**Background**
We are a field-service company that builds its own equipment. Our crew enters outdoor contests in which a multirotor drone hovers over a pool, takes on water, flies to a target and releases it. We need a competition drone with a water tank, and will build five a year, spares included. The crew repairs it at the poolside.

**Goals**
- Carry 3 kg of water, in a tank whose level can be seen from outside.
- Fill in 30 s or less while hovering, with the airframe clear of the water, and stop by itself when full.
- Empty in 25 s or less on command, leaving no more than 20 mL. The outlet must stay shut without power.
- Keep the water in at a 20° tilt in any direction, and limit its surging.
- Hover with a full tank for 0.14 h, on about 1,000 W.
- Lift at least 1.8 times the loaded weight.

**Constraints**
- Dry mass, with battery: 5.5 kg.
- With rotors turning, it fits a 1.55 m square. Height, with anything that hangs below: 0.55 m.
- It uses our packs: 22.2 V, 8 Ah, 25 C, 179 x 52 x 59 mm, with QS8 plugs. A pack must change without tools beyond its strap.
- It carries our flight controller (carrier 95 x 44 mm), our computer (100 x 80 mm, holes at 86 x 58 mm), a satellite receiver with compass, and a camera and rangefinder that look down.
- One hand switch cuts all drives, and a radio command stops the motors in flight.
- A damaged arm, with its motor, comes off with hand tools while the tank stays on.
- It works outdoors in fresh-water spray.

---

**What the flight asks**

The mass budget is 5.5 kg dry. My estimate for this build is 5.8 kg without a splash hood. I size for 9.2 kg loaded, or 90 N, which leaves 0.4 kg for the hood. Each rotor then carries 22.6 N in hover. The load case for the structure is a rotor's full thrust, 45 N.

**Lift and layout**

1. *Four 22-inch rotors in an X.* Six 20-inch rotors would also fit the 1.55 m square. But each further motor, propeller, speed controller and arm tube weighs about 0.345 kg, so two add 0.69 kg to a craft already over budget. The price is that a quadcopter can't fly on after losing a motor. The flight controller's fence, set at each site before the first flight, therefore holds it over an area kept clear of people.

2. *Motors 584 mm from the centre.* The discs begin 584 - 279.5 = 304 mm out. The arm roots end at 296 mm and the sensor boom at about 250 mm, so only arms, pods and legs stand in the downwash. The discs span 2 x (413 + 279.5) = 1,385 mm.

3. *Rigid tub below, battery and electronics above.* A tank slung on lines would swing 3 kg under the craft. A tank on top would need its outlet led down through the frame.

4. *Direct-drive motors, size 6007, 320 rpm/V.* I estimate 1.0 N m at 44 N, so hover takes 1.0 x 22.6/44 = 0.51 N m against 0.7 rated. The peak of 1.1 N m would draw 1.1/0.03 = 37 A; the 60 A speed controllers are limited to 34 A, to spare the fuse.

**Carrying 45 N from the motor to the centre**

5. *Two 2 mm plates, 31 mm apart.* At the middle of a root's screws the moment is 45 x 391 = 17.6 N m. Between the plates' mid-planes, 33 mm apart, this becomes a 533 N pair, or 89 N for each of six screws a plate. A single 2 mm plate would take it in bending across its 48 mm tongue: 17,600/32 = 550 MPa, close to what woven carbon breaks at.

6. *Arm tubes 25 x 22 mm in roll-wrapped carbon.* Even if the tube alone carried the moment at the outer cross bolt, it would see 45 x 355 = 16 N m, or about 30 MPa beside the bolt's holes. The crew could saw, drill and file aluminium spares from stock, but tubes and plates of aluminium would weigh roughly 0.4 kg more, and the craft 6.2 kg. So both are carbon, with spares bought in. That leaves about 6.2 - 0.4 = 5.8 kg before the splash hood; will the buyer accept the last 0.3 kg and the hood's weight?

7. *Printed PA12 roots, pods and leg clamps.* Pegs through the tube wall key the pods and leg clamps to the arms, so these joints don't rely on friction. Knurled aluminium spacers in each pod's roof carry the motor screws' preload, which nylon alone would lose by creep.

**Getting water in**

8. *Two diaphragm pumps of 4 L/min.* One takes 3/4 min = 45 s, which misses the target; two take 22.5 s. They prime themselves, and lift the water about 0.14 m to their ports.

9. *Coiled suction hoses.* They hang 53 mm below the feet and bend aside on landing. A float switch in the middle of the tub stops filling at 3 L.

10. *A tub stepped in at the bottom.* Each delivery hose turns from its pump into the wall on a 30 mm radius. The lower wall leaves 12 mm of straight hose for the barb; at the upper wall's position none would be left.

**Holding it and letting it go**

11. *Smoked PETG, 2 mm, thermoformed.* The level shows through it. A printed nylon tub would be opaque, and a box of glued sheets would have a seam at every edge. The water stands 63 mm below the lid, which it reaches at about 24° toward a corner, the worst direction. Two crossed baffles damp surging both ways.

12. *A spring shuts the drain; a servo lifts it.* A disc worked by the servo alone would need holding torque to stay shut. The spring gives 0.325 N/mm x 16 mm = 5.2 N shut and 8.3 N open. On a 6 mm crank that is at most 0.05 N m, against the servo's 0.15 rated. Shut, the crank pin is 2.5 mm clear of the rod, so servo trim can't hold the valve open.

13. *A 20 mm outlet in a sump.* The floor falls 4 mm to it from every side, and its crest is level with the lowest part. The open disc leaves an 8.6 mm gap all round, 540 mm² against the bore's 314 mm², so the bore sets the flow.

**Power, signals and leads**

14. The pack slides in from the left, and its plug mates in the same stroke. Its current passes a 150 A fuse, the power module and a 200 A rotary switch before the distribution board. The control receiver has a kill channel.

15. Arm leads drop through grommets in the upper plate and run inside the tubes. The compass stands on a 100 mm aluminium mast, away from the heavy leads. The flight controller floats on four rubber dampers.

**Making five a year**

- Plates: milled from 2 mm woven carbon sheet, with its fibres along the arms. Motor plates and push rod: laser-cut 6061-T6 sheet. Flat outlines need no tooling.
- Arms and legs: sawn tube, carbon for the arms and 6061-T6 for the legs; the arms are drilled in a jig and notched for the leads.
- Roots, pods, clamps, feet, deck, radio case and brackets: PA12 printed from powder, with heat-set inserts or trapped nuts. Closed hollows need openings to let the powder out.
- Tub: PETG drawn over a raised tool, which keeps the floor thick. With only 1° of draft, the tool comes out in segments.
- Lid and baffles: laser-cut PET. Hangers: laser-cut 5052 sheet with one bend, anodised because bare aluminium corrodes against wet carbon.
- Drain seat and spout: turned 6061-T6.
- Bought: motors, propellers, speed controllers, pumps, hoses, servo, switch, fuse, plugs, sensors and fasteners.

**Assembly and service**

1. Set the inserts and motor spacers. Set each speed controller's limit to 34 A. Screw motors to pod tops and speed controllers into pod bottoms.
2. Build each arm: root, tube, leads, pod, leg, foot.
3. Fit boards, fuse, deck, radio and switch to the upper plate.
4. Fit the rim cleats, outlet and pumps to the tub. Hang servo, valve, float and baffles from the lid, lower it in, and test for leaks.
5. Join hangers and arms to the lower plate, then add the upper plate, tub and sensor boom.
6. Plug in the leads, then fit the propellers. Slide in the battery last, with the main switch off, so that no motor can start while hands are at the propellers, and close its strap.

An arm comes off with twelve screws, one power plug and one signal plug. The lower screws lie outside the tub's rim. The valve lifts out with the lid.

**Check against the brief**

| Target | Verdict |
|---|---|
| 3 kg of water, level visible | Met: the float trips at 3 L in a tub of about 5 L |
| Fill in 30 s, stop when full | To be tested: 22.5 s at the pumps' rated flow; the float switch ends it |
| Airframe clear of the water | To be tested: with the strainers just covered, the feet clear the water by 44 mm, a narrow band to hold in hover. If it proves too narrow, the hoses must hang lower, for which the height limit leaves 51 mm |
| Empty in 25 s | To be tested: 16 to 22 s with a discharge coefficient of 0.6, depending on whether the outlet runs full |
| 20 mL left | To be tested: the sump holds under 5 mL, but a film of 0.7 mm on a flat floor would hold another 20 mL, too much together. So the floor falls 4 mm to the sump; it is lowered there, as an inlet's nut leaves no room to raise its other end |
| Shut without power | Met by the spring once shut: 5.2 N, against the 4.5 N that squeezes the seal |
| 20° tilt | Met at rest, 24°; surging to be tested |
| 0.14 h at 1,000 W | To be tested: 140 Wh of the pack's 178 Wh |
| 1.8 times loaded weight | To be tested: 4 x 45/90 = 2.0 |
| 5.5 kg dry | Missed: about 5.8 kg before the splash hood, to be weighed |
| 1.55 m square, 0.55 m high | Met: 1.385 m and 0.499 m |
| Battery change | Met at the pack's nominal size: one strap, one stroke, in a bay 53 mm wide for its 52 mm. Used packs swell, so the fit has to be tried with them; if they bind, the deck's guides must move apart |
| Our controller, computer, receiver and sensors | Met: each has its mount, with 95 x 44 mm for the carrier and holes at 86 x 58 mm for the computer |
| Hand switch, radio stop | Met by the wiring; tested before each flight |
| Arm change | Met: twelve screws and two plugs, with the tub in place |
| Spray | Not met: the power board is varnished, and the camera and rangefinder, out on their boom, are sealed types, but the computer, the flight controller and the pump driver stand uncovered. They need a splash hood. To be worked out: how it passes the mast and the leads, clears the battery's way and the main switch, and lets out the computer's 10 W; then a test in spray and for heat. The pumps' brushed motors hang below any such hood, and need a spray rating or covers of their own |

Weak spots, all still open:
- The nylon roots are softer than the tubes. I estimate that a motor rises about 4 mm at full thrust, which needs a vibration test; if the craft fails it, the roots must be made stiffer.
- If the servo loses power while draining, its crank rests at dead centre and the valve stays open. The buyer has to say whether that will do; if not, the crank must stop short of dead centre, and the spring be shown to turn the unpowered servo back.
- Four motors at their own peak would draw 148 A, and with 6 A for the electronics they would pass the fuse's 150 A. If it blew, the craft would fall, so each speed controller is limited to the 1.02/0.03 = 34 A that 45 N takes. That makes 4 x 34 + 6 = 142 A, still 95% of the rating: full thrust is for short bursts, and has to be checked against the fuse's curve when hot.
- The hoses show at one edge of the camera's picture. Can the crew aim with that? Otherwise the boom must be longer.

**Overweight, and not yet safe to fly**

The model that follows has no splash hood. The hood, the check of the fuse and the vibration test hold up its release for any flight; the pump motors' protection from spray, and the buyer's word on the mass, the valve and the camera's picture, hold up its release to the crew.

design.py (build123d, millimetres) builds the pieces and their assembly, and ends with product, the parts list, where each made piece names the folder of its shop programs. Its other words: bodies: what moves as one, the first standing still; joins: how the copies of a body hold; joints: a tree, each at 0 in the pose drawn; stops: copies that meet at the end of a range; followers: pushed along until they touch; springs: their two ends; cables: drawn only; order: each copy with the way it comes from, and how far; show: about six seconds of the product at work; carries: the load of its use; yearly: how many are made in a year; spec: the ratings, loads, sizes and flows of such a product; drives: what moves each axis; tools: tool points with their payload; balances: it walks, flies, swims or balances. Part 1 of 3:

FILE: design.py
"""A contest quadcopter that pumps water into a tub, carries it and drains it. It hovers with its hoses' lowest point at z = 0; the nose is +y."""

import functools
import math

from build123d import *


# ---------------------------------------------------------------- sizes
# Fasteners
CLEAR_M3, PILOT_22 = 3.4, 1.8
INSERT_M3, INSERT_M25, INSERT_L = 4, 3.5, 4
SINK_D, NUT_AF, NUT_T, LOCKNUT_H = 6.8, 5.5, 2.4, 4
LEAD_IN, EDGE = 0.5, 0.3
CLAMP_GAP = 0.8
SLIP = 0.3  # play in a printed socket, on the diameter
PEG_HOLE, PEG_PAST, LEG_PEGS = 8, 1, (-8, 8)  # pegs key the pods and the legs to the arms; a leg's four bear 26 N m

# Airframe
FOOT_Z = 53  # the hoses hang this far below the feet
ARM_Z = FOOT_Z + 241
ARM_ANGLES = (45, -45, 225, 135)  # rotors 1 to 4; the far pair
MOTOR_R, LEG_R, ROOT_R = 584, 403.5, 171
ARM_D, ARM_WALL, ARM_START, ARM_L = 25, 1.5, 205, 361
PLATE_T = 2
PLATE_GAP, PLATE_W = 31, 252  # the plates' plan
TONGUE_R, TONGUE_W = 217, 48
LOWER_Z = ARM_Z - PLATE_GAP / 2  # the lower plate's top face
TOP_Z = ARM_Z + PLATE_GAP / 2 + PLATE_T  # the upper plate's top face
SLOT_AT, SLOT_W, SLOT_L = (111, 76), 20, 52  # cable slots
DROP_HOLE = 36

# Arm root; x runs out along the arm from its inner end
ROOT_W, ROOT_H, ROOT_EAR_T, ROOT_EAR_R = 30, 28.5, 4.75, 4
ROOT_SCREWS = [(4 + 17.5 * k, 17.5 * side) for k in range(3) for side in (-1, 1)]
ROOT_WINDOWS, ROOT_WINDOW = (9, 25.5), (4.5, 19)
COLLAR_X, COLLAR_T, COLLAR_D = 69, 5, 43
SOCKET_D, ROOT_L = 30, 125
CROSS_BOLTS = ((47, 6.5), (58, -6.5))
LUG_L, LUG_W, LUG_DROP = 26, 10, 26.5
PINCH_BOLTS = ((105, -21.5), (119, -21.5))

# Motor pod; its origin is on the motor's axis
POD_D, POD_H, POD_WALL, POD_TOP = 77, 32, 2.5, 3
NECK_END, POD_EAR_W, POD_EAR_T = -59, 48, 3.3
TUBE_END = ARM_START + ARM_L - MOTOR_R
POD_NOSE = 42.5
POD_BOLTS = [(x, y) for x in (-54, -43) for y in (-19.5, 19.5)] + [(POD_NOSE, 0)]
BUSH_X, BUSH_D, LEAD_NOTCH, POD_PEG_X = -27, 10.5, 9, -48.5
ROOF_VENT_D, ROOF_VENT_PCD = 11, 56  # the downwash enters here and leaves through the speed controller's fins
MOTOR_PLATE_D, MOTOR_PLATE_T, SPACER_D, SPACER_BORE = 44, 2, 6, 4  # the motor's screws tighten on knurled spacers, heat-set flush with the roof's top
ESC_SIZE, ESC_X, ESC_PITCH, ESC_BOSS, SINK_T = (42, 24, 8.5), 10, 33, (8, 4), 2
PHASE_X, PHASE_Y, PHASE_Z, BULLET = (2, 8, 14), -4, 11.5, (4, 7, 9)  # 4 mm bullet plugs: diameter, pin and sleeve

# Leg
LEG_D, LEG_WALL, LEG_SEAT, LEG_TOP = 20, 1, 8, -15
LEG_L = ARM_Z + LEG_TOP - FOOT_Z - LEG_SEAT
TEE_L, TEE_BASE, TEE_DROP, TEE_SOCKET_D, TEE_EAR = 32, 16.5, 42, 24, 3.5
TEE_BOLTS = [(side * x, z) for side in (-1, 1) for x, z in ((12.3, 18.5), (14.5, -21.5), (14.5, -37))]
FOOT_D, FOOT_H, FOOT_CONE, FOOT_NECK = 52, 45, 20, 26.5
FOOT_LUG, FOOT_BOLT = (20.5, 17.5), (16.5, 37)

# Motor, size 6007, bought whole and balanced
BASE_D, BASE_T, BASE_PILOT, PILOT_L, BASE_PCD = 41, 6.5, 18, 1.5, 32
SLEEVE_D, SLEEVE_TOP, SLEEVE_BORE, SHOULDER_D, VENT_D, VENT_PCD = 20, 19, 12.5, 23, 5, 31
SHAFT_D, BEARING_D, BEARING_W, BEARING_LAND = 6, 15, 5, 8.9  # bearing 696
STATOR_D, STATOR_Z, STATOR_H, SLOTS, POLES, AIR_GAP = 60, 9.5, 7, 24, 28, 0.5
BELL_D, RING_BORE, RING_Z, RIM_Z, RIM_BORE, SPIGOT_L = 68, 65, 7.5, 18, 62, 1
HUB_D, HUB_Z, HUB_TOP, HUB_BOSS = 20, 20, 27, 8.5
SPOKES, SPOKE_W, SPOKE_T, RIM_TOP, WINDOW_R = 6, 6, 2, 22.5, (11, 30.5)
WAVE_T, SHIM_T, CLIP_T, GROOVE_D, GROOVE_W = 0.5, 0.5, 0.7, 5, 0.8  # E-clip DIN 6799 size 5
SHAFT_HEAD, SHAFT_PRESS = (8, 1.5), 0.02  # the shaft is pressed into the bell up to its head, which takes the thrust
SHAFT_END, STUB_D, STUB_HOLE, STUB_TOP = -4, 4, 4.1, 39

# Propeller, 22 x 6.6 in, with the usual 4 mm pilot and two M3 at 12
PROP_PITCH, PROP_HUB_D, PROP_HUB_H, PROP_SEAT = 12, 23, 18, 13
WASHER_D, WASHER_T, SPACER_T = 18.5, 2, 8
PROP_POSE = 40
BLADE = (  # radius, chord, twist, thickness, height; outside its root the blade has the 6.6 in pitch
    (9.8, 11, 40, 13, 8.5), (19, 21, 36, 14, 8.8), (33, 32, 30, 11, 9.2), (52, 45, 26, 7, 9.6), (75, 53, 19.5, 5.5, 9.6), (120, 51, 12.5, 4.6, 9.1),
    (170, 43, 9, 3.6, 8.6), (220, 32, 7, 2.7, 8.3), (258, 21, 6, 1.9, 8.1), (273, 13, 5.5, 1.4, 8), (279.5, 5, 5.5, 0.9, 8))

# Deck
DECK_W, DECK_D, DECK_H, DECK_T = 211, 90, 66.5, 3
POST_T, POST_D, BRACE_W, BRACE_FOOT = 3.5, 14, 5, 51
DECK_BOLTS = [(x, y) for x in (-111, 111) for y in (-38, 38)]
DECK_FEET = [(-25, -40), (25, -40), (-47, 40.5), (47, 40.5)]
BOSS_D, BOSS_H, RISER = 9, 8, 3.5
BATTERY, PAD_T = (179, 52, 59), 1
STRAP_Y, STRAP_W, STRAP_T, STRAP_SLOT = -10, 20, 1.2, 4  # one strap runs round the pack's length and closes at the bay's mouth
GUIDE_X, BAY_PLAY, APRON = 35, 0.5, 122  # the bay's guides; its pad runs out to the plate's edge
SOCKET_AT, QS8, QS8_NOSE, QS8_POLES, QS8_EARS = (-61, 66, 52), (28, 34, 14), (12, 30, 10), 17, 44  # the battery's plug and socket, QS8
SOCKET_WALL = (12, 6)  # from the socket's mouth, and its thickness
COMPUTER_Y, PCB_T = -50, 1.6
COMPUTER_HOLES = [(x, z) for x in (-46, 40) for z in (4.5, 62.5)]  # Jetson Nano, 86 x 58
CONTROLLER_Y = 14  # it leaves 28 before the controller's USB socket
DAMPERS = [(x, y) for x in (-55, 55) for y in (-20, 20)]
DAMPER_SCREWS = [(x, y) for x in (-35, 35) for y in (-18, 18)]
DAMPER_T, DAMPER_H, DAMPER_NECK = 2, 15, 6.5
DAMPER_BASE, DAMPER_TOP = (138, 60), (123, 56)
FOAM, FOAM_X = (31, 40, 4), 31.5
CONTROLLER, CUBE, CUBE_X = (95, 44, 13), (38.5, 38.5, 31.5), 1.25
CONTROLLER_Z = DECK_H + RISER + 2 * DAMPER_T + DAMPER_H + FOAM[2]
PORTS, PORT_PITCH, PORT_H, PORT = 14, 6.5, 6.5, (5.5, 4.5, 4)  # the controller's sockets, on its far side
MAST_D, MAST_L, MAST_Y, MAST_BOSS, MAST_GRUB, MAST_NUT_X = 4, 100, -40, (10, 12), 6, 8
MAST_FLAT, MAST_FLATS = 1.4, (10, 5)  # a flat at each end keys the compass: from the axis, and their lengths
TRAY_D, TRAY_T, TRAY_COLLAR = 88, 2.5, (15.5, 3.5)
TRAY_LEAD, TRAY_HOLE = 11.5, 7  # behind the mast; it passes the plug of the receiver's lead
TAB_R, TAB_W, TAB_H, TABS = 39.5, 12, 16, 6
PUCK_D, PUCK_H = 68, 20.5
CASE, CASE_AT, CASE_WALL = (49, 20, 66.5), (75, -60), 2
CASE_FEET, DUCT = [(-19, -4.5), (9, -4.5)], (18, 10)
COVER_T, COVER_SCREWS = 3.5, [(-19.5, 5), (19.5, -5)]
ROD_AERIAL, WHIP_AERIAL = (3.5, 6), (11, 1)  # y and z in the right wall; x and y in the roof
SMA_THREAD, SMA_PITCH, SMA_NUT = 6.35, 0.706, (8, 2)  # SMA bulkhead, 1/4-36 UNS; its nut's flats and height
SWITCH_AT, SWITCH_D, SWITCH_H, KNOB_H, SWITCH_PITCH = (70, -92), 38, 28.5, 12, 24
DRIVER, DRIVER_AT = (28, 64), (-87, 0)
DRIVER_HOLES = [(-10, -28), (10, -28), (-10, 16), (10, 16)]
CONVERTER_AT, CAPACITOR_AT, TERMINAL_AT, TERMINAL_PITCH = (-8.5, -15), (-1.5, -3), (2.5, 27), 3.5
POWER_BOARD, POWER_AT, POWER_RISER = (72, 48), (0, 72), 6
POWER_HOLES = [(x, y) for x in (-17, 17) for y in (-2, 18)]
ARM_SOCKETS, XT60, XT60_NOSE, XT60_POLES, XT60_PINS = (-12, 12), (16, 15.5, 8.2), (7.7, 13.5, 6.2), 7.2, 7.65  # XT60PW: the near arm's, then the far arm's
MINUS_PAD, SWITCH_PAD, AUX_PAD, RETURN_PAD = (-10, -15.5), (10, -15.5), (-7, 20.5), (9, 20.5)
MAIN_HOLE, XT60_HOLE = 4.8, 2.7
SHELF_Y, REGULATOR, REGULATOR_X = 112, (58, 22, 12), -58
FUSE, FUSE_X, FUSE_PITCH = (68, 26, 22), 37, 56  # for a MIDI link on two M5 studs at 30, with its ring lugs
MODULE, MODULE_X = (26, 18, 12), 104

# Tub
TUB_Z = FOOT_Z + 35
TUB_H, TUB_WALL, TUB_NARROWER = 165, 2, 20
TUB_LOW, TUB_HIGH, TUB_KNEE, TUB_SHOULDER = 97.5, 109, 67, 98  # half widths and heights of the knee and the shoulder
TUB_DRAFT = 1  # degrees on the upright walls
TUB_CORNER, TUB_FLOOR_R, RIM_FILLET = 18, 11, 2
RIM, RIM_R, LID_T = (245, 205), 30, 3
TRIM = (RIM[0] - 1, RIM[1] - 1)  # the tub's own rim stays inside the lid's edge, clear of the hangers
LID_SCREWS = [(x, y) for x in (-68, 68) for y in (-96.5, 96.5)]
CLEAT_TOP, CLEAT_BOTTOM, CLEAT_H = 170, 110, 29
HANGER_W, HANGER_T, HANGER_H, HANGER_R, HANGER_FLANGE = 52, 3, 63.5, 4, 27
HANGER_X, HANGER_Y, HANGER_Z = 12, 87, 145  # its screws
BAFFLE_T, BAFFLE_TABS, BAFFLE_TAB, BAFFLE_H, CROSS_Y = 2, (-45, 45), 20, 130, -17  # two crossed baffles
FLOAT_AT, FULL_LEVEL = (12, 0), 102  # the float trips at 3 litres, in the middle where slosh moves it least
SHELF, CAMERA_Y, RANGER_Y, CAMERA_PITCH, RANGER_PITCH = (44, 144, 10), 130, 38, 21, 30  # behind the far hanger; the camera looks down clear of the hoses
SHELF_FOOT = 8  # it passes over the pumps' saddles

# Drain: a spring shuts its disc, and the servo's crank pin lifts it
DRAIN_X, DRAIN_D, DRAIN_BORE, DRAIN_DROP = -56.5, 36, 20, 14
FLOOR_FALL, FLOOR_EDGE = 4, (83, 63)  # the floor falls to the sump from these half widths, inside its rounded border
SUMP_D, SUMP_DEPTH, SUMP_FACE = 39, 4, 7.5  # the seat lies in it, with its crest level with the floor's lowest part; its underside is faced for the spout
DRAIN_THREAD, DRAIN_PITCH, FLANGE_D, FLANGE_T = 24, 1, 30, 1.2  # M24 x 1
DRAIN_HOLE, SPANNER_PCD, SPANNER_HOLE = 24.5, 30, 3
CREST_W, CREST_H = 1, 2  # the rim that the disc seals on
GASKET_SHEET, GASKET_T = 1, 0.8  # as cut, and as squeezed
DISC_D, DISC_T, DISC_HUB, SEAL_T, SEAL_SQUEEZE = 27, 2.5, (11, 7, 15), 3, 0.9  # closed-cell EPDM sponge: 4.5 N on the crest
SPRING_D, SPRING_WIRE, SPRING_COILS, SPRING_FREE, SPRING_L = 10, 0.7, 8, 38, 22  # 0.33 N/mm: 5.2 N shut, 8.3 N open, 0.05 N m at the servo
ROD_W, ROD_T, ROD_EYE, ROD_ARM = 7, 2, 7.5, (146, 153)  # the eye above the disc's underside; the arm above the tub's
GUIDE_D, GUIDE_TOP, GUIDE_SCREWS = 12, 143, [(13, -7), (13, 7)]
CRANK, CRANK_PIN_D, LOST_MOTION = 6, 2, 2.5  # shut, the pin is clear of the rod, so that no play or trim can hold the disc open
CRANK_PIN_L, HOOK_ON = 6, 3.5  # the rod moves so far sideways to hook over the pin
SERVO_AT, SERVO, SERVO_Y = (-71, 13, 5.5), (12, 24, 23), -4  # x, y, and the height above the lid
HORN_D, HORN_Y, HORN_T, MOUNT_SCREWS = 15.5, -11.5, 2.5, (26, 35)

# Pumps and hoses
PUMP_X, PUMP_Y, PUMP_Z, PUMP_D, PUMP_HEAD, PUMP_L, PORT_Y = 45.5, 132, 60, 27.5, 32, 45, 9
PUMP_STRAPS, SADDLE_W, SADDLE_H, SADDLE_PITCH, SADDLE_EAR = (37.5, 72), 55, 7, 40, 3
BRACKET_W, BRACKET_T, BRACKET_SCREWS = 20, 7, (85, 96)
HOSE_D, HOSE_BORE, HOSE_BEND, BARB_L = 9, 6, 12, 11  # the bend is the suction hose's, which hangs free
LOOP_X, LOOP_R, LOOP_PITCH, MOUTH_L = 96, 51.5, 10, 5
DELIVERY_BEND, INLET_HOLE = 30, 8.2

# Worked out
ESC_Z = POD_WALL + ESC_BOSS[1] - POD_H / 2
SEAT_Z = TUB_WALL - FLOOR_FALL - SUMP_DEPTH + GASKET_T  # the underside of the seat's flange
CREST_Z = SEAT_Z + FLANGE_T + CREST_H
DISC_Z = CREST_Z - SEAL_SQUEEZE + SEAL_T
GUIDE_Z = DISC_Z + DISC_HUB[2] + SPRING_L
VALVE_LIFT = 2 * CRANK - LOST_MOTION
LID_TOP = TUB_H + LID_T
LOOP_DROP = TUB_Z + PUMP_Z - HOSE_D / 2 - 2 * LOOP_R
LEAN = math.tan(math.radians(TUB_DRAFT))
INLET_Z = PUMP_Z - BARB_L - DELIVERY_BEND
INLET_Y = TUB_LOW - TUB_NARROWER - LEAN * (TUB_KNEE - INLET_Z)

UP = (Align.CENTER, Align.CENTER, Align.MIN)
DOWN = (Align.CENTER, Align.CENTER, Align.MAX)
CUT = Mode.SUBTRACT


def around(d, count=4, start=45):
    """Points on a pitch circle."""
    return [(d / 2 * math.cos(math.radians(start + 360 * k / count)), d / 2 * math.sin(math.radians(start + 360 * k / count))) for k in range(count)]


def outline(points, plane=Plane.XZ):
    """A closed polygon as a sketch on a plane."""
    with BuildSketch(plane) as sketch:
        with BuildLine():
            Polyline(*points, close=True)
        make_face()
    return sketch.sketch


def turned(points):
    """The solid of a profile of (radius, z)."""
    with BuildPart() as part:
        revolve(outline(points), Axis.Z)
    return part.part


def ring_profile(d, bore, z0, z1, edge=0.0):
    """The profile of a ring, with its four edges broken."""
    a, b = bore / 2, d / 2
    if not edge:
        return [(a, z0), (b, z0), (b, z1), (a, z1)]
    return [(a + edge, z0), (b - edge, z0), (b, z0 + edge), (b, z1 - edge), (b - edge, z1), (a + edge, z1), (a, z1 - edge), (a, z0 + edge)]


def along_x(points):
    """The solid of a profile of (x, radius)."""
    with BuildPart() as part:
        revolve(outline(points, Plane.XY), Axis.X)
    return part.part


# ---------------------------------------------------------------- airframe
def root_screw_points():
    return [tuple((Rot(0, 0, a) * Pos(ROOT_R + x, y)).position)[:2] for a in ARM_ANGLES for x, y in ROOT_SCREWS]


def hanger_bolt_points():
    return [(x, y) for y in (-HANGER_Y, HANGER_Y) for x in (-HANGER_X, HANGER_X)]


def under_points():
    """Screws that come up through the upper plate, by what they hold."""
    shift = lambda at, points: [(at[0] + x, at[1] + y) for x, y in points]
    return {"deck": DECK_FEET, "case": shift(CASE_AT, CASE_FEET), "switch": shift(SWITCH_AT, around(SWITCH_PITCH, 2, 0)),
            "fuse": shift((FUSE_X, SHELF_Y), around(FUSE_PITCH, 2, 0)), "board": shift(POWER_AT, POWER_HOLES)}


def plate_blank():
    """The outline that both centre plates share: a square with a tongue for each arm."""
    with BuildSketch() as sketch:
        Rectangle(PLATE_W, PLATE_W)
        for angle in ARM_ANGLES[:2]:
            RectangleRounded(2 * TONGUE_R, TONGUE_W, 6, rotation=angle)
        fillet([v for v in sketch.vertices() if abs(max(abs(v.X), abs(v.Y)) - PLATE_W / 2) < 0.01], 20)
    return sketch.sketch


def make_lower_plate():
    with BuildPart() as part:
        with BuildSketch() as plan:
            add(plate_blank())
            with Locations((0, PLATE_W / 2), (0, -PLATE_W / 2)):  # notches for the hangers
                RectangleRounded(HANGER_W + 8, PLATE_W - RIM[1] + 2 * HANGER_R, 3, mode=CUT)
            fillet([v for v in plan.vertices() if abs(abs(v.Y) - PLATE_W / 2) < 0.01 and abs(v.X) < HANGER_W], 4)
            Circle(DROP_HOLE / 2, mode=CUT)
        extrude(amount=PLATE_T)
        with BuildSketch() as windows:
            for turn, reach in ((0, 104), (90, 60), (180, 104), (270, 60)):
                with Locations(Rot(0, 0, turn)):
                    Polygon((38, -12), (reach, 26 - reach), (reach, reach - 26), (38, 12), align=None)
            fillet(windows.vertices(), 7)
        extrude(amount=PLATE_T, mode=CUT)
        with Locations(*root_screw_points(), *hanger_bolt_points()):
            Hole(CLEAR_M3 / 2)
    return part.part


def make_upper_plate():
    with BuildPart() as part:
        with BuildSketch():
            add(plate_blank())
            with Locations(SLOT_AT, (-SLOT_AT[0], SLOT_AT[1])):
                RectangleRounded(SLOT_W, SLOT_L, 4, mode=CUT)
            with Locations((0, STRAP_Y)), GridLocations(BATTERY[0] + STRAP_SLOT, 0, 2, 1):
                SlotOverall(STRAP_W + 6, STRAP_SLOT, rotation=90, mode=CUT)
            with GridLocations(54, 0, 3, 1):  # windows under the battery and before the deck
                RectangleRounded(44, 36, 7, mode=CUT)
            with Locations((-28, -84)):
                RectangleRounded(128, 54, 12, mode=CUT)
        extrude(amount=PLATE_T)
        with Locations(*root_screw_points(), *DECK_BOLTS, *[at for points in under_points().values() for at in points]):
            Hole(CLEAR_M3 / 2)
    return part.part


def make_arm_root():
    """A block between the plates with a collar and a slit socket; the leads enter at its open inner end."""
    seat = ARM_START - ROOT_R
    with BuildPart() as part:
        with BuildSketch(Plane.YZ):
            RectangleRounded(ROOT_W, ROOT_H, 2)
        extrude(amount=COLLAR_X)
        ears = [x for x, _ in ROOT_SCREWS]
        with BuildSketch(Plane.XY.offset(ROOT_H / 2 - ROOT_EAR_T), Plane.XY.offset(-ROOT_H / 2)):
            with Locations(((ears[0] + ears[-1]) / 2, 0)):
                RectangleRounded(ears[-1] - ears[0] + 2 * ROOT_EAR_R, 2 * (ROOT_SCREWS[1][1] + ROOT_EAR_R), ROOT_EAR_R)
        extrude(amount=ROOT_EAR_T)
        with BuildSketch(Plane.XY.offset(ROOT_H / 2), Plane.XY.offset(-PLATE_GAP / 2)):  # a pad under each screw
            with Locations(*ROOT_SCREWS):
                Circle(ROOT_EAR_R - 0.3)
        extrude(amount=(PLATE_GAP - ROOT_H) / 2)
        with BuildSketch() as socket:
            with BuildLine():
                Polyline((COLLAR_X, 0), (COLLAR_X, COLLAR_D / 2), (COLLAR_X + COLLAR_T, COLLAR_D / 2), (COLLAR_X + COLLAR_T + 3, SOCKET_D / 2), (ROOT_L, SOCKET_D / 2), (ROOT_L, 0), close=True)
            make_face()
            fillet(socket.vertices().group_by(Axis.Y)[1].sort_by(Axis.X)[0], 7)
            fillet(socket.vertices().group_by(Axis.Y)[-1], 1.5)
        revolve(axis=Axis.X)
        with BuildSketch(Plane.YZ.offset(ROOT_L - LUG_L)):
            with Locations((0, -LUG_DROP)):
                RectangleRounded(LUG_W, LUG_DROP - 10, 1, align=(Align.CENTER, Align.MIN))
        extrude(amount=LUG_L)
        way, bore = ARM_D / 2 - ARM_WALL, (ARM_D + SLIP) / 2
        add(along_x([(0, 0), (0, way + 1), (1, way), (seat, way), (seat, bore), (ROOT_L - LEAD_IN, bore), (ROOT_L, bore + LEAD_IN), (ROOT_L, 0)]), mode=CUT)
        with Locations((ROOT_L, 0, 0)):
            Box(2 * (LUG_L + 12), 1.5, LUG_DROP, align=DOWN, mode=CUT)
        with BuildSketch(Plane.XZ):
            with Locations(*[(x, 0) for x in ROOT_WINDOWS]):
                RectangleRounded(ROOT_WINDOW[0], ROOT_WINDOW[1] - 0.5, 1)
            with Locations(*CROSS_BOLTS, *PINCH_BOLTS):
                Circle(CLEAR_M3 / 2)
        extrude(amount=ROOT_W, both=True, mode=CUT)
        with BuildSketch(Plane.XZ.offset(-LUG_W / 2)):  # nut traps
            with Locations(*PINCH_BOLTS):
                RegularPolygon((NUT_AF + SLIP) / 2, 6, major_radius=False)
        extrude(amount=NUT_T, mode=CUT)
        with Locations(*ROOT_SCREWS):
            Hole(INSERT_M3 / 2)
    return part.part


def make_arm_tube():
    with BuildPart() as part:
        with BuildSketch(Plane.YZ):
            Circle(ARM_D / 2)
            Circle(ARM_D / 2 - ARM_WALL, mode=CUT)
        extrude(amount=ARM_L)
        with BuildSketch(Plane.XZ):
            with Locations(*[(ROOT_R + x - ARM_START, z) for x, z in CROSS_BOLTS]):
                Circle(CLEAR_M3 / 2)
            with Locations(*[(LEG_R + x - ARM_START, 0) for x in LEG_PEGS]):
                Circle(PEG_HOLE / 2)
        extrude(amount=ARM_D, both=True, mode=CUT)
        with Locations((MOTOR_R + POD_PEG_X - ARM_START, 0)):
            Cylinder(PEG_HOLE / 2, ARM_D, align=DOWN, mode=CUT)
        with BuildSketch():  # the motor's leads drop into this notch
            SlotCenterPoint((ARM_L, 0), (MOTOR_R + BUSH_X - ARM_START, 0), LEAD_NOTCH)
        extrude(amount=ARM_D, mode=CUT)
    return part.part


def peg():
    """It stands in a saddle, on the -z side of the arm's axis, and reaches through the tube's wall."""
    r, tip = (PEG_HOLE - SLIP) / 2, ARM_WALL + PEG_PAST - ARM_D / 2
    return turned([(0, -ARM_D / 2 - 1), (r, -ARM_D / 2 - 1), (r, tip - EDGE), (r - EDGE, tip), (0, tip)])


def pod_half(floor):
    """A cup with half of the tube clamp, open toward -z."""
    with BuildPart() as part:
        Cylinder(POD_D / 2, POD_H / 2, align=UP)
        fillet(part.edges().group_by(Axis.Z)[-1], 2)
        with BuildSketch():
            with Locations((NECK_END, 0)):
                RectangleRounded(34, POD_EAR_W, 2, align=(Align.MIN, Align.CENTER))
            with Locations((POD_NOSE - 4, 0)):
                SlotCenterToCenter(8, 9)
        extrude(amount=POD_EAR_T)
        Cylinder(POD_D / 2 - POD_WALL, POD_H / 2 - floor, align=UP, mode=CUT)
        add(along_x([(NECK_END, 0), (NECK_END, SOCKET_D / 2), (TUBE_END + 2, SOCKET_D / 2), (TUBE_END + 2, 0)]))
        split(bisect_by=Plane.XY)
        way = ARM_D / 2 - ARM_WALL
        add(along_x([(NECK_END, 0), (NECK_END, ARM_D / 2 + LEAD_IN), (NECK_END + LEAD_IN, ARM_D / 2), (TUBE_END, ARM_D / 2), (TUBE_END, way), (TUBE_END + 2, way), (TUBE_END + 2, 0)]), mode=CUT)
        with Locations((NECK_END, 0, 0)):  # the gap that lets the bolts squeeze the tube
            Box(2 * (TUBE_END + 2 - NECK_END), POD_D, CLAMP_GAP, mode=CUT)
        with Locations(*POD_BOLTS):
            Hole(CLEAR_M3 / 2)
    return part.part


def make_pod_top():
    with BuildPart() as part:
        add(pod_half(POD_TOP))
        with Locations((0, 0, POD_H / 2)):
            CounterSinkHole((BASE_PILOT + SLIP) / 2, (BASE_PILOT + SLIP) / 2 + LEAD_IN, counter_sink_angle=90)
        with Locations(*around(BASE_PCD)):
            Hole(SPACER_D / 2)
        with Locations(*around(VENT_PCD, 2, 90)):  # air to the windings
            Hole(VENT_D / 2)
        with Locations(*[(x, y, POD_H / 2) for x, y in around(ROOF_VENT_PCD, 7, 180)[1:]]):
            Hole(ROOF_VENT_D / 2, POD_TOP)
        with Locations((BUSH_X, 0)):
            Hole(BUSH_D / 2)
    return part.part


def make_pod_bottom():
    inside = POD_D / 2 - POD_WALL
    with BuildPart() as part:
        add(mirror(pod_half(POD_WALL), Plane.XY, mode=Mode.PRIVATE))
        with BuildPart():  # the lip that centres the top
            add(turned([(inside + 0.5, -3), (inside + 0.5, -1), (inside - 0.2, -1), (inside - 0.2, 1.5), (inside - 0.7, 2), (inside - 1.6, 2), (inside - 1.6, -1.5), (inside, -3)]))
            split(bisect_by=Plane.YZ.offset(TUBE_END + 4))
        with Locations((POD_PEG_X, 0)):
            add(peg())
        with Locations(*[(ESC_X, y, ESC_Z) for y in (-ESC_PITCH / 2, ESC_PITCH / 2)]):
            Cylinder(ESC_BOSS[0] / 2, ESC_BOSS[1], align=DOWN)
            Hole(INSERT_M3 / 2, INSERT_L + 1)
        with BuildSketch(Plane.XY.offset(-POD_H / 2)):  # the window for the speed controller's fins
            with Locations((ESC_X, 0)):
                RectangleRounded(ESC_SIZE[0], ESC_SIZE[1], 1)
        extrude(amount=POD_WALL, mode=CUT)
    return part.part


def make_motor_plate():
    """It lies under the pod's roof, which is held between it and the motor; its flat clears the tube's saddle."""
    with BuildPart() as part:
        with BuildSketch():
            Circle(MOTOR_PLATE_D / 2)
            split(bisect_by=Plane.YZ.offset(TUBE_END + 2.15))
            Circle(BASE_PILOT / 2, mode=CUT)
            with Locations(*around(BASE_PCD)):
                Circle(CLEAR_M3 / 2, mode=CUT)
            with Locations(*around(VENT_PCD, 2, 90)):
                Circle(VENT_D / 2, mode=CUT)
        extrude(amount=MOTOR_PLATE_T)
    return part.part


def make_leg_clamp():
    """Half of a tee that grips the arm and the leg."""
    with BuildPart() as part:
        with BuildSketch(Plane.YZ):
            Circle(SOCKET_D / 2)
            Rectangle(SOCKET_D, TEE_BASE, align=(Align.CENTER, Align.MAX))
        extrude(amount=TEE_L / 2, both=True)
        Cylinder(TEE_SOCKET_D / 2, TEE_DROP, align=DOWN)
        with BuildSketch(Plane.XZ):
            for x, z in TEE_BOLTS:
                SlotCenterPoint((x, z - 3) if z > 0 else (x * 0.75, z), (x, z), 7)
        extrude(amount=TEE_EAR, both=True)
        half = TEE_L / 2
        add(along_x([(-half, 0), (-half, ARM_D / 2 + LEAD_IN), (LEAD_IN - half, ARM_D / 2), (half - LEAD_IN, ARM_D / 2), (half, ARM_D / 2 + LEAD_IN), (half, 0)]), mode=CUT)
        add(turned([(0, LEG_TOP), (LEG_D / 2, LEG_TOP), (LEG_D / 2, LEAD_IN - TEE_DROP), (LEG_D / 2 + LEAD_IN, -TEE_DROP), (0, -TEE_DROP)]), mode=CUT)
        with Locations(*[Plane((x, TEE_EAR, z), z_dir=(0, 1, 0)) for x, z in TEE_BOLTS]):
            Cylinder(CLEAR_M3 / 2, 2 * TEE_EAR, align=DOWN, mode=CUT)
            Cylinder(3.4, SOCKET_D / 2, align=UP, mode=CUT)
        split(bisect_by=Plane.XZ.offset(-CLAMP_GAP / 2), keep=Keep.BOTTOM)
        with Locations(*[Pos(x, 0) * Rot(90, 0, 0) for x in LEG_PEGS]):
            add(peg())
    return part.part


def make_leg():
    with BuildPart() as part:
        with BuildSketch():
            Circle(LEG_D / 2)
            Circle(LEG_D / 2 - LEG_WALL, mode=CUT)
        extrude(amount=LEG_L)
    return part.part


def make_foot():
    """A cone with a slit socket; it is hollowed from below."""
    with BuildPart() as part:
        add(turned([(0, 0), (FOOT_D / 2, 0), (FOOT_D / 2, 0.6), (FOOT_NECK / 2, FOOT_CONE), (FOOT_NECK / 2, FOOT_H), (0, FOOT_H)]))
        with BuildSketch(Plane.XZ):
            with Locations((0, FOOT_H)):
                RectangleRounded(*FOOT_LUG, 1, align=(Align.MIN, Align.MAX))
        extrude(amount=LUG_W / 2, both=True)
        bore = (LEG_D + SLIP) / 2
        add(turned([(0, 0), (3, 0), (3, LEG_SEAT), (bore, LEG_SEAT), (bore, FOOT_H - LEAD_IN), (bore + LEAD_IN, FOOT_H), (0, FOOT_H)]), mode=CUT)
        add(turned([(FOOT_NECK / 2, 0), (FOOT_D / 2 - 4, 0), (FOOT_NECK / 2 + 1, FOOT_CONE - 8), (FOOT_NECK / 2, FOOT_CONE - 8)]), mode=CUT)
        with Locations((0, 0, FOOT_CONE + 2)):
            Box(FOOT_D, 1.5, FOOT_H, align=(Align.MIN, Align.CENTER, Align.MIN), mode=CUT)
        with Locations(Plane((FOOT_BOLT[0], -LUG_W / 2, FOOT_BOLT[1]), z_dir=(0, -1, 0))):
            Cylinder(CLEAR_M3 / 2, LUG_W, align=DOWN, mode=CUT)
        with BuildSketch(Plane.XZ.offset(-LUG_W / 2)):
            with Locations(FOOT_BOLT):
                RegularPolygon((NUT_AF + SLIP) / 2, 6, major_radius=False, rotation=30)
        extrude(amount=NUT_T, mode=CUT)
    return part.part


# ---------------------------------------------------------------- motor and propeller
BASE_OUTSIDE = [(BASE_PILOT / 2 - 0.3, -PILOT_L), (BASE_PILOT / 2, 0.3 - PILOT_L), (BASE_PILOT / 2, 0), (BASE_D / 2, 0), (BASE_D / 2 - 1, BASE_T), (SHOULDER_D / 2, BASE_T),
                (SHOULDER_D / 2, STATOR_Z), (SLEEVE_D / 2, STATOR_Z), (SLEEVE_D / 2, SLEEVE_TOP - LEAD_IN), (SLEEVE_D / 2 - LEAD_IN, SLEEVE_TOP)]
BASE_INSIDE = [(BEARING_D / 2 + 0.3, SLEEVE_TOP), (BEARING_D / 2, SLEEVE_TOP - 0.3), (BEARING_D / 2, SLEEVE_TOP - BEARING_W), (SLEEVE_BORE / 2, SLEEVE_TOP - BEARING_W),
               (SLEEVE_BORE / 2, BEARING_W - PILOT_L), (BEARING_D / 2, BEARING_W - PILOT_L), (BEARING_D / 2, 0.3 - PILOT_L), (BEARING_D / 2 + 0.3, -PILOT_L)]
BELL_TOP = [(HUB_D / 2, HUB_TOP), (BELL_D / 2 - 1, RIM_TOP), (BELL_D / 2, RIM_TOP - 1), (BELL_D / 2, RIM_Z)]
BELL_TROUGH = [(RIM_BORE / 2, RIM_TOP - SPOKE_T + 0.4), (HUB_D / 2 + 5.5, HUB_TOP - SPOKE_T - 1), (HUB_D / 2, HUB_TOP - SPOKE_T - 1)]
BOSS_Z, CLIP_Z = SLEEVE_TOP + WAVE_T, -PILOT_L - SHIM_T - CLIP_T
GROOVE_Z = CLIP_Z + GROOVE_W  # the thrust pulls the groove's lower flank against the clip
HEAD_Z = HUB_TOP - SHAFT_HEAD[1] - 0.2


def make_motor_base():
    with BuildPart() as part:
        add(turned(BASE_OUTSIDE + BASE_INSIDE))
        with Locations(*around(BASE_PCD)):  # tapped M3
            Hole(1.5)
        with Locations(*around(VENT_PCD, 4, 0)):
            Hole(VENT_D / 2)
    return part.part


def bell_window():
    """The opening between two spokes, centred on +y."""
    with BuildSketch() as sketch:
        Circle(WINDOW_R[1])
        Circle(WINDOW_R[0], mode=CUT)
        for angle in range(0, 180, 360 // SPOKES):
            Rectangle(BELL_D, SPOKE_W, rotation=angle, mode=CUT)
        add(sketch.faces().sort_by(Axis.Y)[-1], mode=Mode.REPLACE)
        fillet(sketch.vertices(), 2.2)
    return sketch.sketch


def make_bell():
    spigot, recess = RING_BORE / 2, SHAFT_HEAD[0] / 2 + 0.1
    with BuildPart() as part:
        add(turned([(SHAFT_D / 2, HEAD_Z), (recess, HEAD_Z), (recess, HUB_TOP), *BELL_TOP, (spigot, RIM_Z), (spigot, RIM_Z - SPIGOT_L), (RIM_BORE / 2, RIM_Z - SPIGOT_L), *BELL_TROUGH,
                    (HUB_D / 2, HUB_Z), (HUB_BOSS / 2, HUB_Z), (HUB_BOSS / 2, BOSS_Z), (SHAFT_D / 2, BOSS_Z)]))
        with BuildSketch():
            with PolarLocations(0, SPOKES):
                add(bell_window())
        extrude(amount=HUB_TOP, mode=CUT)
        with Locations(*around(PROP_PITCH, 2, 0)):  # tapped M3
            Hole(1.5)
    return part.part


def make_flux_ring():
    with BuildPart() as part:
        add(turned(ring_profile(BELL_D, RING_BORE, 0, RIM_Z - RING_Z)))
        chamfer(part.edges().filter_by(GeomType.CIRCLE).group_by(Axis.Z)[-1], EDGE)
    return part.part


def make_motor_shaft():
    r, seat, head, top = SHAFT_D / 2, (SHAFT_D + SHAFT_PRESS) / 2, SHAFT_HEAD[0] / 2, HEAD_Z + SHAFT_HEAD[1]
    return turned([(0, SHAFT_END), (r - EDGE, SHAFT_END), (r, SHAFT_END + EDGE), (r, GROOVE_Z - GROOVE_W), (GROOVE_D / 2, GROOVE_Z - GROOVE_W), (GROOVE_D / 2, GROOVE_Z), (r, GROOVE_Z),
                   (r, BOSS_Z), (seat, BOSS_Z + LEAD_IN), (seat, HEAD_Z), (head, HEAD_Z), (head, top), (STUB_D / 2, top), (STUB_D / 2, STUB_TOP - LEAD_IN), (STUB_D / 2 - LEAD_IN, STUB_TOP), (0, STUB_TOP)])


@functools.cache
def make_stator_core():
    with BuildPart() as part:
        with BuildSketch():
            Circle(STATOR_D / 2)
            Circle(STATOR_D / 2 - 1.3, mode=CUT)
            with PolarLocations(STATOR_D / 2, SLOTS, 180 / SLOTS):
                Rectangle(4, 1.6, mode=CUT)
            with PolarLocations(22, SLOTS):
                Rectangle(14.5, 2.4)
            Circle(16)
            Circle(SLEEVE_D / 2, mode=CUT)
        extrude(amount=STATOR_H)
    return part.part


def make_winding():
    with BuildPart() as coil:
        with BuildSketch(Plane.YZ.offset(17.5)):
            RectangleRounded(4.2, STATOR_H + 3, 1.5)
        with BuildSketch(Plane.YZ.offset(28.2)):
            RectangleRounded(6.6, STATOR_H + 4, 2.4)
        loft()
        Box(STATOR_D, 2.4, STATOR_H, mode=CUT)
    with BuildPart() as part:
        with Locations((0, 0, STATOR_H / 2)), PolarLocations(0, SLOTS):
            add(coil.part)
        add(turned(ring_profile(37, 33, -1.2, -0.3)))  # the joins between the coils
    return part.part


def make_magnets():
    inside, outside = STATOR_D / 2 + AIR_GAP, RING_BORE / 2
    with BuildPart() as part:
        add(turned(ring_profile(2 * outside, 2 * inside, 0, STATOR_H + 1.8)))
        with Locations((0, 0, 0.8)), PolarLocations(inside, POLES):  # they stand in a comb
            Box(6, 1.3, STATOR_H + 1, align=UP, mode=CUT)
    return part.part


def blade_section(radius, chord, twist, thickness, height, hand):
    """A cambered section whose leading edge points to +y for hand 1."""
    plane = Plane((radius, 0, height), x_dir=(0, hand * math.cos(math.radians(twist)), math.sin(math.radians(twist))), z_dir=(hand, 0, 0))
    spot = lambda u, side: (chord * (0.45 - u), 0.1 * chord * u * (1 - u) + side * (1.25 * thickness * math.sqrt(u) * (1 - u) + 0.15 * u))
    stations = (1, 0.8, 0.55, 0.3, 0.12, 0.03)
    points = [spot(u, 1) for u in stations] + [spot(0, 0)] + [spot(u, -1) for u in reversed(stations)]
    with BuildSketch(plane) as sketch:
        with BuildLine():
            Spline(*points)
            Line(points[-1], points[0])
        make_face()
    return sketch.sketch


def make_propeller(hand=1):
    with BuildPart() as blade:
        loft([blade_section(*row, hand) for row in BLADE])
    with BuildPart() as part:
        Cylinder(PROP_HUB_D / 2, PROP_HUB_H, align=UP)
        with PolarLocations(0, 2):
            add(blade.part)
        with Locations((0, 0, PROP_HUB_H)):
            CounterBoreHole(STUB_HOLE / 2, WASHER_D / 2 + 0.2, PROP_HUB_H - PROP_SEAT)
        with Locations(*around(PROP_PITCH, 2, 0)):
            Hole(CLEAR_M3 / 2)
    return part.part


def prop_disc(d, thickness):
    with BuildPart() as part:
        Cylinder(d / 2, thickness, align=UP)
        chamfer(part.edges().filter_by(GeomType.CIRCLE).group_by(Axis.Z)[-1], EDGE)
        Hole(STUB_HOLE / 2)
        with Locations(*around(PROP_PITCH, 2, 0)):
            Hole(CLEAR_M3 / 2)
    return part.part


def make_prop_washer():
    return prop_disc(WASHER_D, WASHER_T)


def make_prop_spacer():
    return prop_disc(PROP_HUB_D, SPACER_T)


# ---------------------------------------------------------------- deck
def driver_points():
    return [(DRIVER_AT[0] + x, DRIVER_AT[1] + y) for x, y in DRIVER_HOLES]


def damper_points():
    return [(x, CONTROLLER_Y + y) for x, y in DAMPER_SCREWS]


def mast_socket(plane):
    """A hole for the mast's end, with the key for its flat."""
    with BuildSketch(plane) as sketch:
        Circle((MAST_D + SLIP) / 2)
        with Locations((MAST_FLAT + SLIP / 2, 0)):
            Rectangle(MAST_D, MAST_D, align=(Align.MIN, Align.CENTER), mode=CUT)
    return sketch.sketch


def make_deck():
    """A table over the battery, which slides in from the left, between guides and up to a stop; the near panel carries the computer."""
    under, inner, front = DECK_H - DECK_T, DECK_W / 2 - POST_T, -DECK_D / 2
    with BuildPart() as part:
        with BuildSketch(Plane.XY.offset(under)):
            Rectangle(DECK_W, DECK_D)
            RectangleRounded(50, 44, 6, mode=CUT)  # windows
            with Locations((77, 0)):
                RectangleRounded(18, 56, 6, mode=CUT)
            with Locations((39, -35.5)):
                RectangleRounded(16, 9, 3, mode=CUT)
        extrude(amount=DECK_T)
        with GridLocations(DECK_W - POST_T, DECK_D - POST_D, 2, 2):
            Box(POST_T, POST_D, under, align=UP)
        with GridLocations(2 * (inner + 6), DECK_D - POST_D, 2, 2):
            Box(16, POST_D, DECK_T, align=UP)
        run = BRACE_W / math.sin(math.atan2(under, inner - BRACE_FOOT))
        for side in (-1, 1):
            for y in (front + DECK_T, -front):
                corners = [(BRACE_FOOT - run / 2, 0), (BRACE_FOOT + run / 2, 0), (inner + run / 2, under), (inner - run / 2, under)]
                extrude(outline([(side * x, z) for x, z in corners], Plane.XZ.offset(-y)), DECK_T, dir=(0, -1, 0))
        with BuildSketch(Plane.XZ.offset(-front)):
            Rectangle(100, under, align=(Align.CENTER, Align.MIN))
            with Locations((0, 10)):
                RectangleRounded(64, under, 6, align=(Align.CENTER, Align.MIN), mode=CUT)
        extrude(amount=-DECK_T)
        with Locations(*[Plane((x, COMPUTER_Y, z), z_dir=(0, -1, 0)) for x, z in COMPUTER_HOLES]):
            Cylinder(3.7, front - COMPUTER_Y + 1, align=DOWN)
            Hole(INSERT_M25 / 2, 6)
        with Locations(*DECK_FEET):
            Cylinder(BOSS_D / 2 - 0.2, BOSS_H, align=UP)
            Hole(INSERT_M3 / 2, BOSS_H - 1)
        for points, hole in ((damper_points(), INSERT_M3), (driver_points(), INSERT_M25)):
            with Locations(*[(x, y, DECK_H + RISER) for x, y in points]):
                Cylinder(hole, RISER, align=DOWN)
                Hole(hole / 2, RISER + DECK_T)
        with BuildSketch():  # the battery's guides, each with a lead-in
            side = BATTERY[1] / 2 + BAY_PLAY
            with GridLocations(2 * GUIDE_X, 0, 2, 1):
                Polygon((-6, side + 5), (2, side), (6, side), (6, side + 3), (2, side + 3), (-5, side + 7), align=None)
            mirror(about=Plane.XZ)
        extrude(amount=under)
        with Locations((BATTERY[0] / 2, STRAP_Y + STRAP_W / 2 + 2, under)):  # its stop
            Box(5, 22, 18, align=(Align.MIN, Align.MIN, Align.MAX))
        x, y, z = SOCKET_AT[0] + sum(SOCKET_WALL), *SOCKET_AT[1:]
        reach, drop = QS8_EARS / 2 + 4, z - QS8[2] / 2 - 3
        with BuildSketch(Plane.XY.offset(under)):  # the bracket for its socket
            Polygon((x - 24, -front), (x + 18, -front), (x, y + reach), (x - SOCKET_WALL[1], y + reach), align=None)
        extrude(amount=DECK_T)
        with BuildSketch(Plane.YZ.offset(x)):
            with Locations((y, drop)):
                Rectangle(2 * reach, under - drop, align=(Align.CENTER, Align.MIN))
            with Locations((y, z)):
                Rectangle(QS8[1] + SLIP, QS8[2] + SLIP, mode=CUT)
                with GridLocations(QS8_EARS, 0, 2, 1):
                    Circle(PILOT_22 / 2, mode=CUT)
        extrude(amount=-SOCKET_WALL[1])
        with BuildSketch(Plane.XY.offset(DECK_H)):  # the mast's socket, with a pocket for the grub screw's nut
            with Locations((-MAST_BOSS[0] / 2, MAST_Y)):
                RectangleRounded(MAST_BOSS[0] + 6.5, MAST_BOSS[0], 1.5, align=(Align.MIN, Align.CENTER))
        extrude(amount=MAST_BOSS[1])
        extrude(mast_socket(Plane((0, MAST_Y, DECK_H))), MAST_BOSS[1], mode=CUT)
        with Locations((0, MAST_Y, DECK_H + MAST_BOSS[1])):
            CounterSinkHole((MAST_D + SLIP) / 2, (MAST_D + SLIP) / 2 + LEAD_IN, MAST_BOSS[1] - MAST_FLATS[0] + LEAD_IN, 90)
        with Locations(Plane((0, MAST_Y, DECK_H + MAST_GRUB), z_dir=(1, 0, 0))):
            Cylinder(CLEAR_M3 / 2, 2 * MAST_BOSS[0], align=UP, mode=CUT)
        with BuildSketch(Plane.YZ.offset(MAST_NUT_X)):
            with Locations((MAST_Y, DECK_H + MAST_GRUB)):
                RegularPolygon((NUT_AF + SLIP) / 2, 6, major_radius=False, rotation=30)
                Rectangle(NUT_AF + SLIP, MAST_BOSS[1], align=(Align.CENTER, Align.MIN))
        extrude(amount=-LOCKNUT_H - SLIP, mode=CUT)
        with Locations(*[(x, y, DECK_T) for x, y in DECK_BOLTS]):
            CounterSinkHole(CLEAR_M3 / 2, SINK_D / 2, DECK_T, 90)
    return part.part


def damper_plate(size, window, holes=()):
    with BuildPart() as part:
        with BuildSketch():
            RectangleRounded(*size, 5)
            RectangleRounded(*window, 5, mode=CUT)
            with Locations(*DAMPERS):
                Circle(DAMPER_NECK / 2, mode=CUT)
            for point in holes:
                with Locations(point):
                    Circle(CLEAR_M3 / 2, mode=CUT)
        extrude(amount=DAMPER_T)
    return part.part


def make_damper_base():
    return damper_plate(DAMPER_BASE, (56, 40), DAMPER_SCREWS)


def make_damper_top():
    return damper_plate(DAMPER_TOP, (26, 36))


def make_foam_pad():
    with BuildPart() as part:
        with BuildSketch():
            RectangleRounded(*FOAM[:2], 3)
        extrude(amount=FOAM[2])
    return part.part


def make_battery_pad():
    """The pack is set down on its apron, outside the bay, so that it meets no edge on its way in."""
    with BuildPart() as part:
        with BuildSketch():
            with Locations((-APRON, 0)):
                RectangleRounded(APRON + BATTERY[0] / 2 + 2.5, BATTERY[1] + BAY_PLAY, 1, align=(Align.MIN, Align.CENTER))
            with Locations((0, STRAP_Y)), GridLocations(BATTERY[0] + STRAP_SLOT, 0, 2, 1):
                RectangleRounded(STRAP_SLOT, STRAP_W + 3, 1, mode=CUT)
        extrude(amount=PAD_T)
    return part.part


def make_mast():
    with BuildPart() as part:
        Cylinder(MAST_D / 2, MAST_L, align=UP)
        for z, length in zip((0, MAST_L), MAST_FLATS):
            with Locations((MAST_FLAT, 0, z)):
                Box(MAST_D, MAST_D, 2 * length, align=(Align.MIN, Align.CENTER, Align.CENTER), mode=CUT)
    return part.part


def make_receiver_tray():
    with BuildPart() as part:
        Cylinder(TRAY_D / 2, TRAY_T, align=UP)
        Cylinder(TRAY_COLLAR[0] / 2, TRAY_COLLAR[1], align=DOWN)
        with BuildPart(mode=Mode.PRIVATE) as tabs:
            inside, top = PUCK_D / 2 + 0.2, TRAY_T + TAB_H
            add(turned([(inside, TRAY_T), (TAB_R, TRAY_T), (TAB_R, top), (inside + 1, top), (inside, top - 1)]))
            Box(TRAY_D, TAB_W, TRAY_D, align=(Align.MIN, Align.CENTER, Align.CENTER), mode=Mode.INTERSECT)
        with PolarLocations(0, TABS):
            add(tabs.part)
        extrude(mast_socket(Plane.XY.offset(TRAY_T)), -TRAY_T - TRAY_COLLAR[1], mode=CUT)
        with Locations(Pos(0, 0, -TRAY_COLLAR[1]) * Rot(180, 0, 0)):
            CounterSinkHole((MAST_D + SLIP) / 2, (MAST_D + SLIP) / 2 + LEAD_IN, TRAY_T + TRAY_COLLAR[1] - MAST_FLATS[1], 90)
        with Locations((0, TRAY_LEAD)):
            Hole(TRAY_HOLE / 2)
    return part.part


def make_radio_case():
    """Open above, for the cover; the main switch's leads run through its foot."""
    width, depth, height = CASE[0], CASE[1], CASE[2] - COVER_T
    with BuildPart() as part:
        with BuildSketch():
            Rectangle(width, depth)
            Rectangle(width - 2 * CASE_WALL, depth - 2 * CASE_WALL, mode=CUT)
        extrude(amount=height)
        with BuildSketch(Plane.XZ.offset(-depth / 2)):  # the back is open at the foot, and notched for the radios' leads
            Rectangle(width - 2 * CASE_WALL, 2 * (DUCT[1] + 5))
            with Locations((-7, height)):
                RectangleRounded(13, 30, 3)
        extrude(amount=CASE_WALL, mode=CUT)
        with Locations(*CASE_FEET):
            Cylinder(BOSS_D / 2 - 0.5, BOSS_H, align=UP)
            Hole(INSERT_M3 / 2, BOSS_H - 1)
        with Locations(*[(x, y, height) for x, y in COVER_SCREWS]):
            Cylinder(3.4, 8, align=DOWN)
            Hole(PILOT_22 / 2, 6.5)
        with BuildSketch(Plane.XZ.offset(depth / 2)):
            with Locations((SWITCH_AT[0] - CASE_AT[0], 0)):
                RectangleRounded(DUCT[0], 2 * DUCT[1], 3)
        extrude(amount=-CASE_WALL, mode=CUT)
        with Locations(Plane((width / 2, *ROD_AERIAL), z_dir=(1, 0, 0))):  # SMA bulkhead
            Hole(3.25, CASE_WALL)
    return part.part


def make_radio_cover():
    """The case's roof: it lifts straight off, with the whip aerial on it."""
    with BuildPart() as part:
        Box(*CASE[:2], COVER_T, align=UP)
        with Locations((-5, 0)):  # the spigot that centres it
            Box(18, CASE[1] - 2 * CASE_WALL - SLIP, 1.5, align=DOWN)
        chamfer(part.edges().group_by(Axis.Z)[0], LEAD_IN)
        with Locations(*[(x, y, COVER_T) for x, y in COVER_SCREWS]):
            CounterBoreHole(1.25, 2.4, COVER_T - CASE_WALL)
        with Locations(WHIP_AERIAL):  # SMA bulkhead
            Hole(3.25)
    return part.part

def bare_board(size, holes, d):
    with BuildPart() as part:
        with BuildSketch():
            RectangleRounded(*size, 2)
            with Locations(*holes):
                Circle(d / 2, mode=CUT)
        extrude(amount=PCB_T)
    return part.part


def make_pump_driver():
    return bare_board(DRIVER, DRIVER_HOLES, 2.7)


def arm_sockets():
    """Each arm's socket: on the board's edge, with x pointing outward."""
    return [Pos(side * POWER_BOARD[0] / 2, y) * Rot(0, 0, 90 - 90 * side) for side in (-1, 1) for y in ARM_SOCKETS]


def make_power_board():
    with BuildPart() as part:
        add(bare_board(POWER_BOARD, POWER_HOLES, 3.2))
        with Locations(MINUS_PAD, SWITCH_PAD):
            Hole(MAIN_HOLE / 2)
        with Locations(*arm_sockets()), Locations((-XT60_PINS, -XT60_POLES / 2), (-XT60_PINS, XT60_POLES / 2)):
            Hole(XT60_HOLE / 2)
    return part.part


# ---------------------------------------------------------------- tub, drain and pumps
def tub_side(plane, less, inset):
    """The tub's stepped outline, narrower by less a side, and drawn in by inset."""
    with BuildSketch(plane) as sketch:
        low, high, top = TUB_LOW - less, TUB_HIGH - less, TUB_H + 20
        half = [(low - LEAN * TUB_KNEE, 0), (low, TUB_KNEE), (high, TUB_SHOULDER), (high + LEAN * (top - TUB_SHOULDER), top)]
        Polygon(*half, *[(-x, z) for x, z in reversed(half)], align=None)
        for z, radius in ((TUB_KNEE, 30), (TUB_SHOULDER, 55)):
            fillet([v for v in sketch.vertices() if abs(v.Y - z) < 0.01], radius)
        if inset:
            offset(amount=-inset, kind=Kind.INTERSECTION)
    return sketch.sketch


@functools.cache
def tub_body(inset=0):
    with BuildPart() as part:
        extrude(tub_side(Plane.XZ, 0, inset), RIM[0], both=True)
        extrude(tub_side(Plane.YZ, TUB_NARROWER, inset), RIM[0], both=True, mode=Mode.INTERSECT)
        fillet([e for e in part.edges() if abs((e @ 0).Z - (e @ 1).Z) > 1], TUB_CORNER - inset)
        fillet(part.edges().group_by(Axis.Z)[0], TUB_FLOOR_R - inset)
        split(bisect_by=Plane.XY.offset(TUB_H), keep=Keep.BOTTOM)
        with BuildPart():  # the floor's fall to the sump
            low, flat = inset - FLOOR_FALL, SUMP_D / 2 + 0.5 - 0.3 * inset
            edge_x, edge_y = [half - 0.3 * inset for half in FLOOR_EDGE]
            extrude(outline([(-edge_x, inset), (DRAIN_X - flat, low), (DRAIN_X + flat, low), (edge_x, inset)]), RIM[0], both=True)
            extrude(outline([(-edge_y, inset), (-flat, low), (flat, low), (edge_y, inset)], Plane.YZ), RIM[0], both=True, mode=Mode.INTERSECT)
        with Locations((DRAIN_X, 0, inset - FLOOR_FALL)):
            rim = SUMP_D / 2 - 0.6 * inset
            Cone(rim - SUMP_DEPTH / 2, rim, SUMP_DEPTH, align=DOWN)
        fillet(part.edges().group_by(Axis.Z)[0], TUB_WALL + 0.5 - inset)
    return part.part


def tub_shell():
    """The tub as it is formed and trimmed."""
    with BuildPart() as part:
        add(tub_body())
        with BuildSketch(Plane.XY.offset(TUB_H)):
            RectangleRounded(*TRIM, RIM_R)
        extrude(amount=-TUB_WALL)
        fillet(part.faces().filter_by(Plane.XY).sort_by(Axis.Z)[-2].inner_wires()[0].edges(), RIM_FILLET)
        add(tub_body(TUB_WALL), mode=CUT)
        fillet(part.faces().filter_by(Plane.XY).sort_by(Axis.Z)[-1].inner_wires()[0].edges(), RIM_FILLET + TUB_WALL)
    return part.part


def make_tub():
    with BuildPart() as part:
        add(tub_shell())
        split(bisect_by=Plane.XY.offset(-SUMP_FACE))
        with Locations((DRAIN_X, 0)):
            Hole(DRAIN_HOLE / 2, DRAIN_DROP)
        with Locations(*[inlet_frame(x) for x in (-PUMP_X, PUMP_X)]):
            Hole(INLET_HOLE / 2, 2 * TUB_WALL)
        with Locations(*[(x, y, TUB_H) for x, y in LID_SCREWS]):
            Hole(CLEAR_M3 / 2, TUB_WALL + 0.5)
    return part.part


def inlet_frame(x):
    """On the outside of the far wall, with z square to it."""
    return Pos(x, INLET_Y, INLET_Z) * Rot(-90 - TUB_DRAFT, 0, 0)


def lid_sunk_points():
    return LID_SCREWS + [(DRAIN_X + x, y) for x, y in GUIDE_SCREWS]


def make_lid():
    with BuildPart() as part:
        with BuildSketch():
            RectangleRounded(*RIM, RIM_R)
            with Locations(SERVO_AT[:2]):  # the window for the servo and the rod also vents the tub
                with Locations((0, SERVO_Y + SERVO[1] + LEAD_IN)):
                    RectangleRounded(HORN_D + 0.5, SERVO[1] + SERVO_Y - HORN_Y + 1, 0.5, align=(Align.CENTER, Align.MAX), mode=CUT)
                with Locations((CRANK / 2, -SERVO_AT[1] - HOOK_ON / 2)):
                    RectangleRounded(CRANK + 11, ROD_T + 3 + HOOK_ON, 0.5, mode=CUT)
                with Locations(*[(0, y) for y in MOUNT_SCREWS]):
                    Circle(CLEAR_M3 / 2, mode=CUT)
            with Locations(*[(0, y) for y in BAFFLE_TABS]):
                Rectangle(BAFFLE_T + 0.2, BAFFLE_TAB + 0.2, mode=CUT)
            with Locations(*[(x, CROSS_Y) for x in BAFFLE_TABS]):
                Rectangle(BAFFLE_TAB + 0.2, BAFFLE_T + 0.2, mode=CUT)
            with Locations(FLOAT_AT):
                Circle(4.2, mode=CUT)
        extrude(amount=LID_T)
        with Locations(*[(x, y, LID_T) for x, y in lid_sunk_points()]):
            CounterSinkHole(CLEAR_M3 / 2, SINK_D / 2, counter_sink_angle=90)
    return part.part


def baffle(less, lap, holes):
    """It hangs from the lid by two tabs and laps the other baffle by half its height; y of the piece points up."""
    upper, lower = [half - less - 8 for half in (TUB_HIGH, TUB_LOW)]
    with BuildPart() as part:
        with BuildSketch() as plan:
            Polygon((-upper, 0), (-upper, -50), (-lower, -90), (-lower, -BAFFLE_H), (lower, -BAFFLE_H), (lower, -90), (upper, -50), (upper, 0), align=None)
            fillet(plan.vertices(), 6)
            with Locations(*[(x, 0) for x in BAFFLE_TABS]):
                Rectangle(BAFFLE_TAB, 2 * LID_T)
            with Locations(lap):
                Rectangle(BAFFLE_T + 0.2, BAFFLE_H, mode=CUT)
            with Locations(*[(x, -BAFFLE_H / 2) for x in holes]), GridLocations(0, 40, 1, 3):
                Circle(13, mode=CUT)
        extrude(amount=BAFFLE_T)
    return part.part


def make_baffle():
    """It damps the slosh from side to side."""
    return baffle(TUB_NARROWER, (CROSS_Y, -BAFFLE_H), (-44, 10, 46))


def make_cross_baffle():
    """It damps the slosh fore and aft."""
    return baffle(0, (0, 0), (-64, -26, 26, 64))
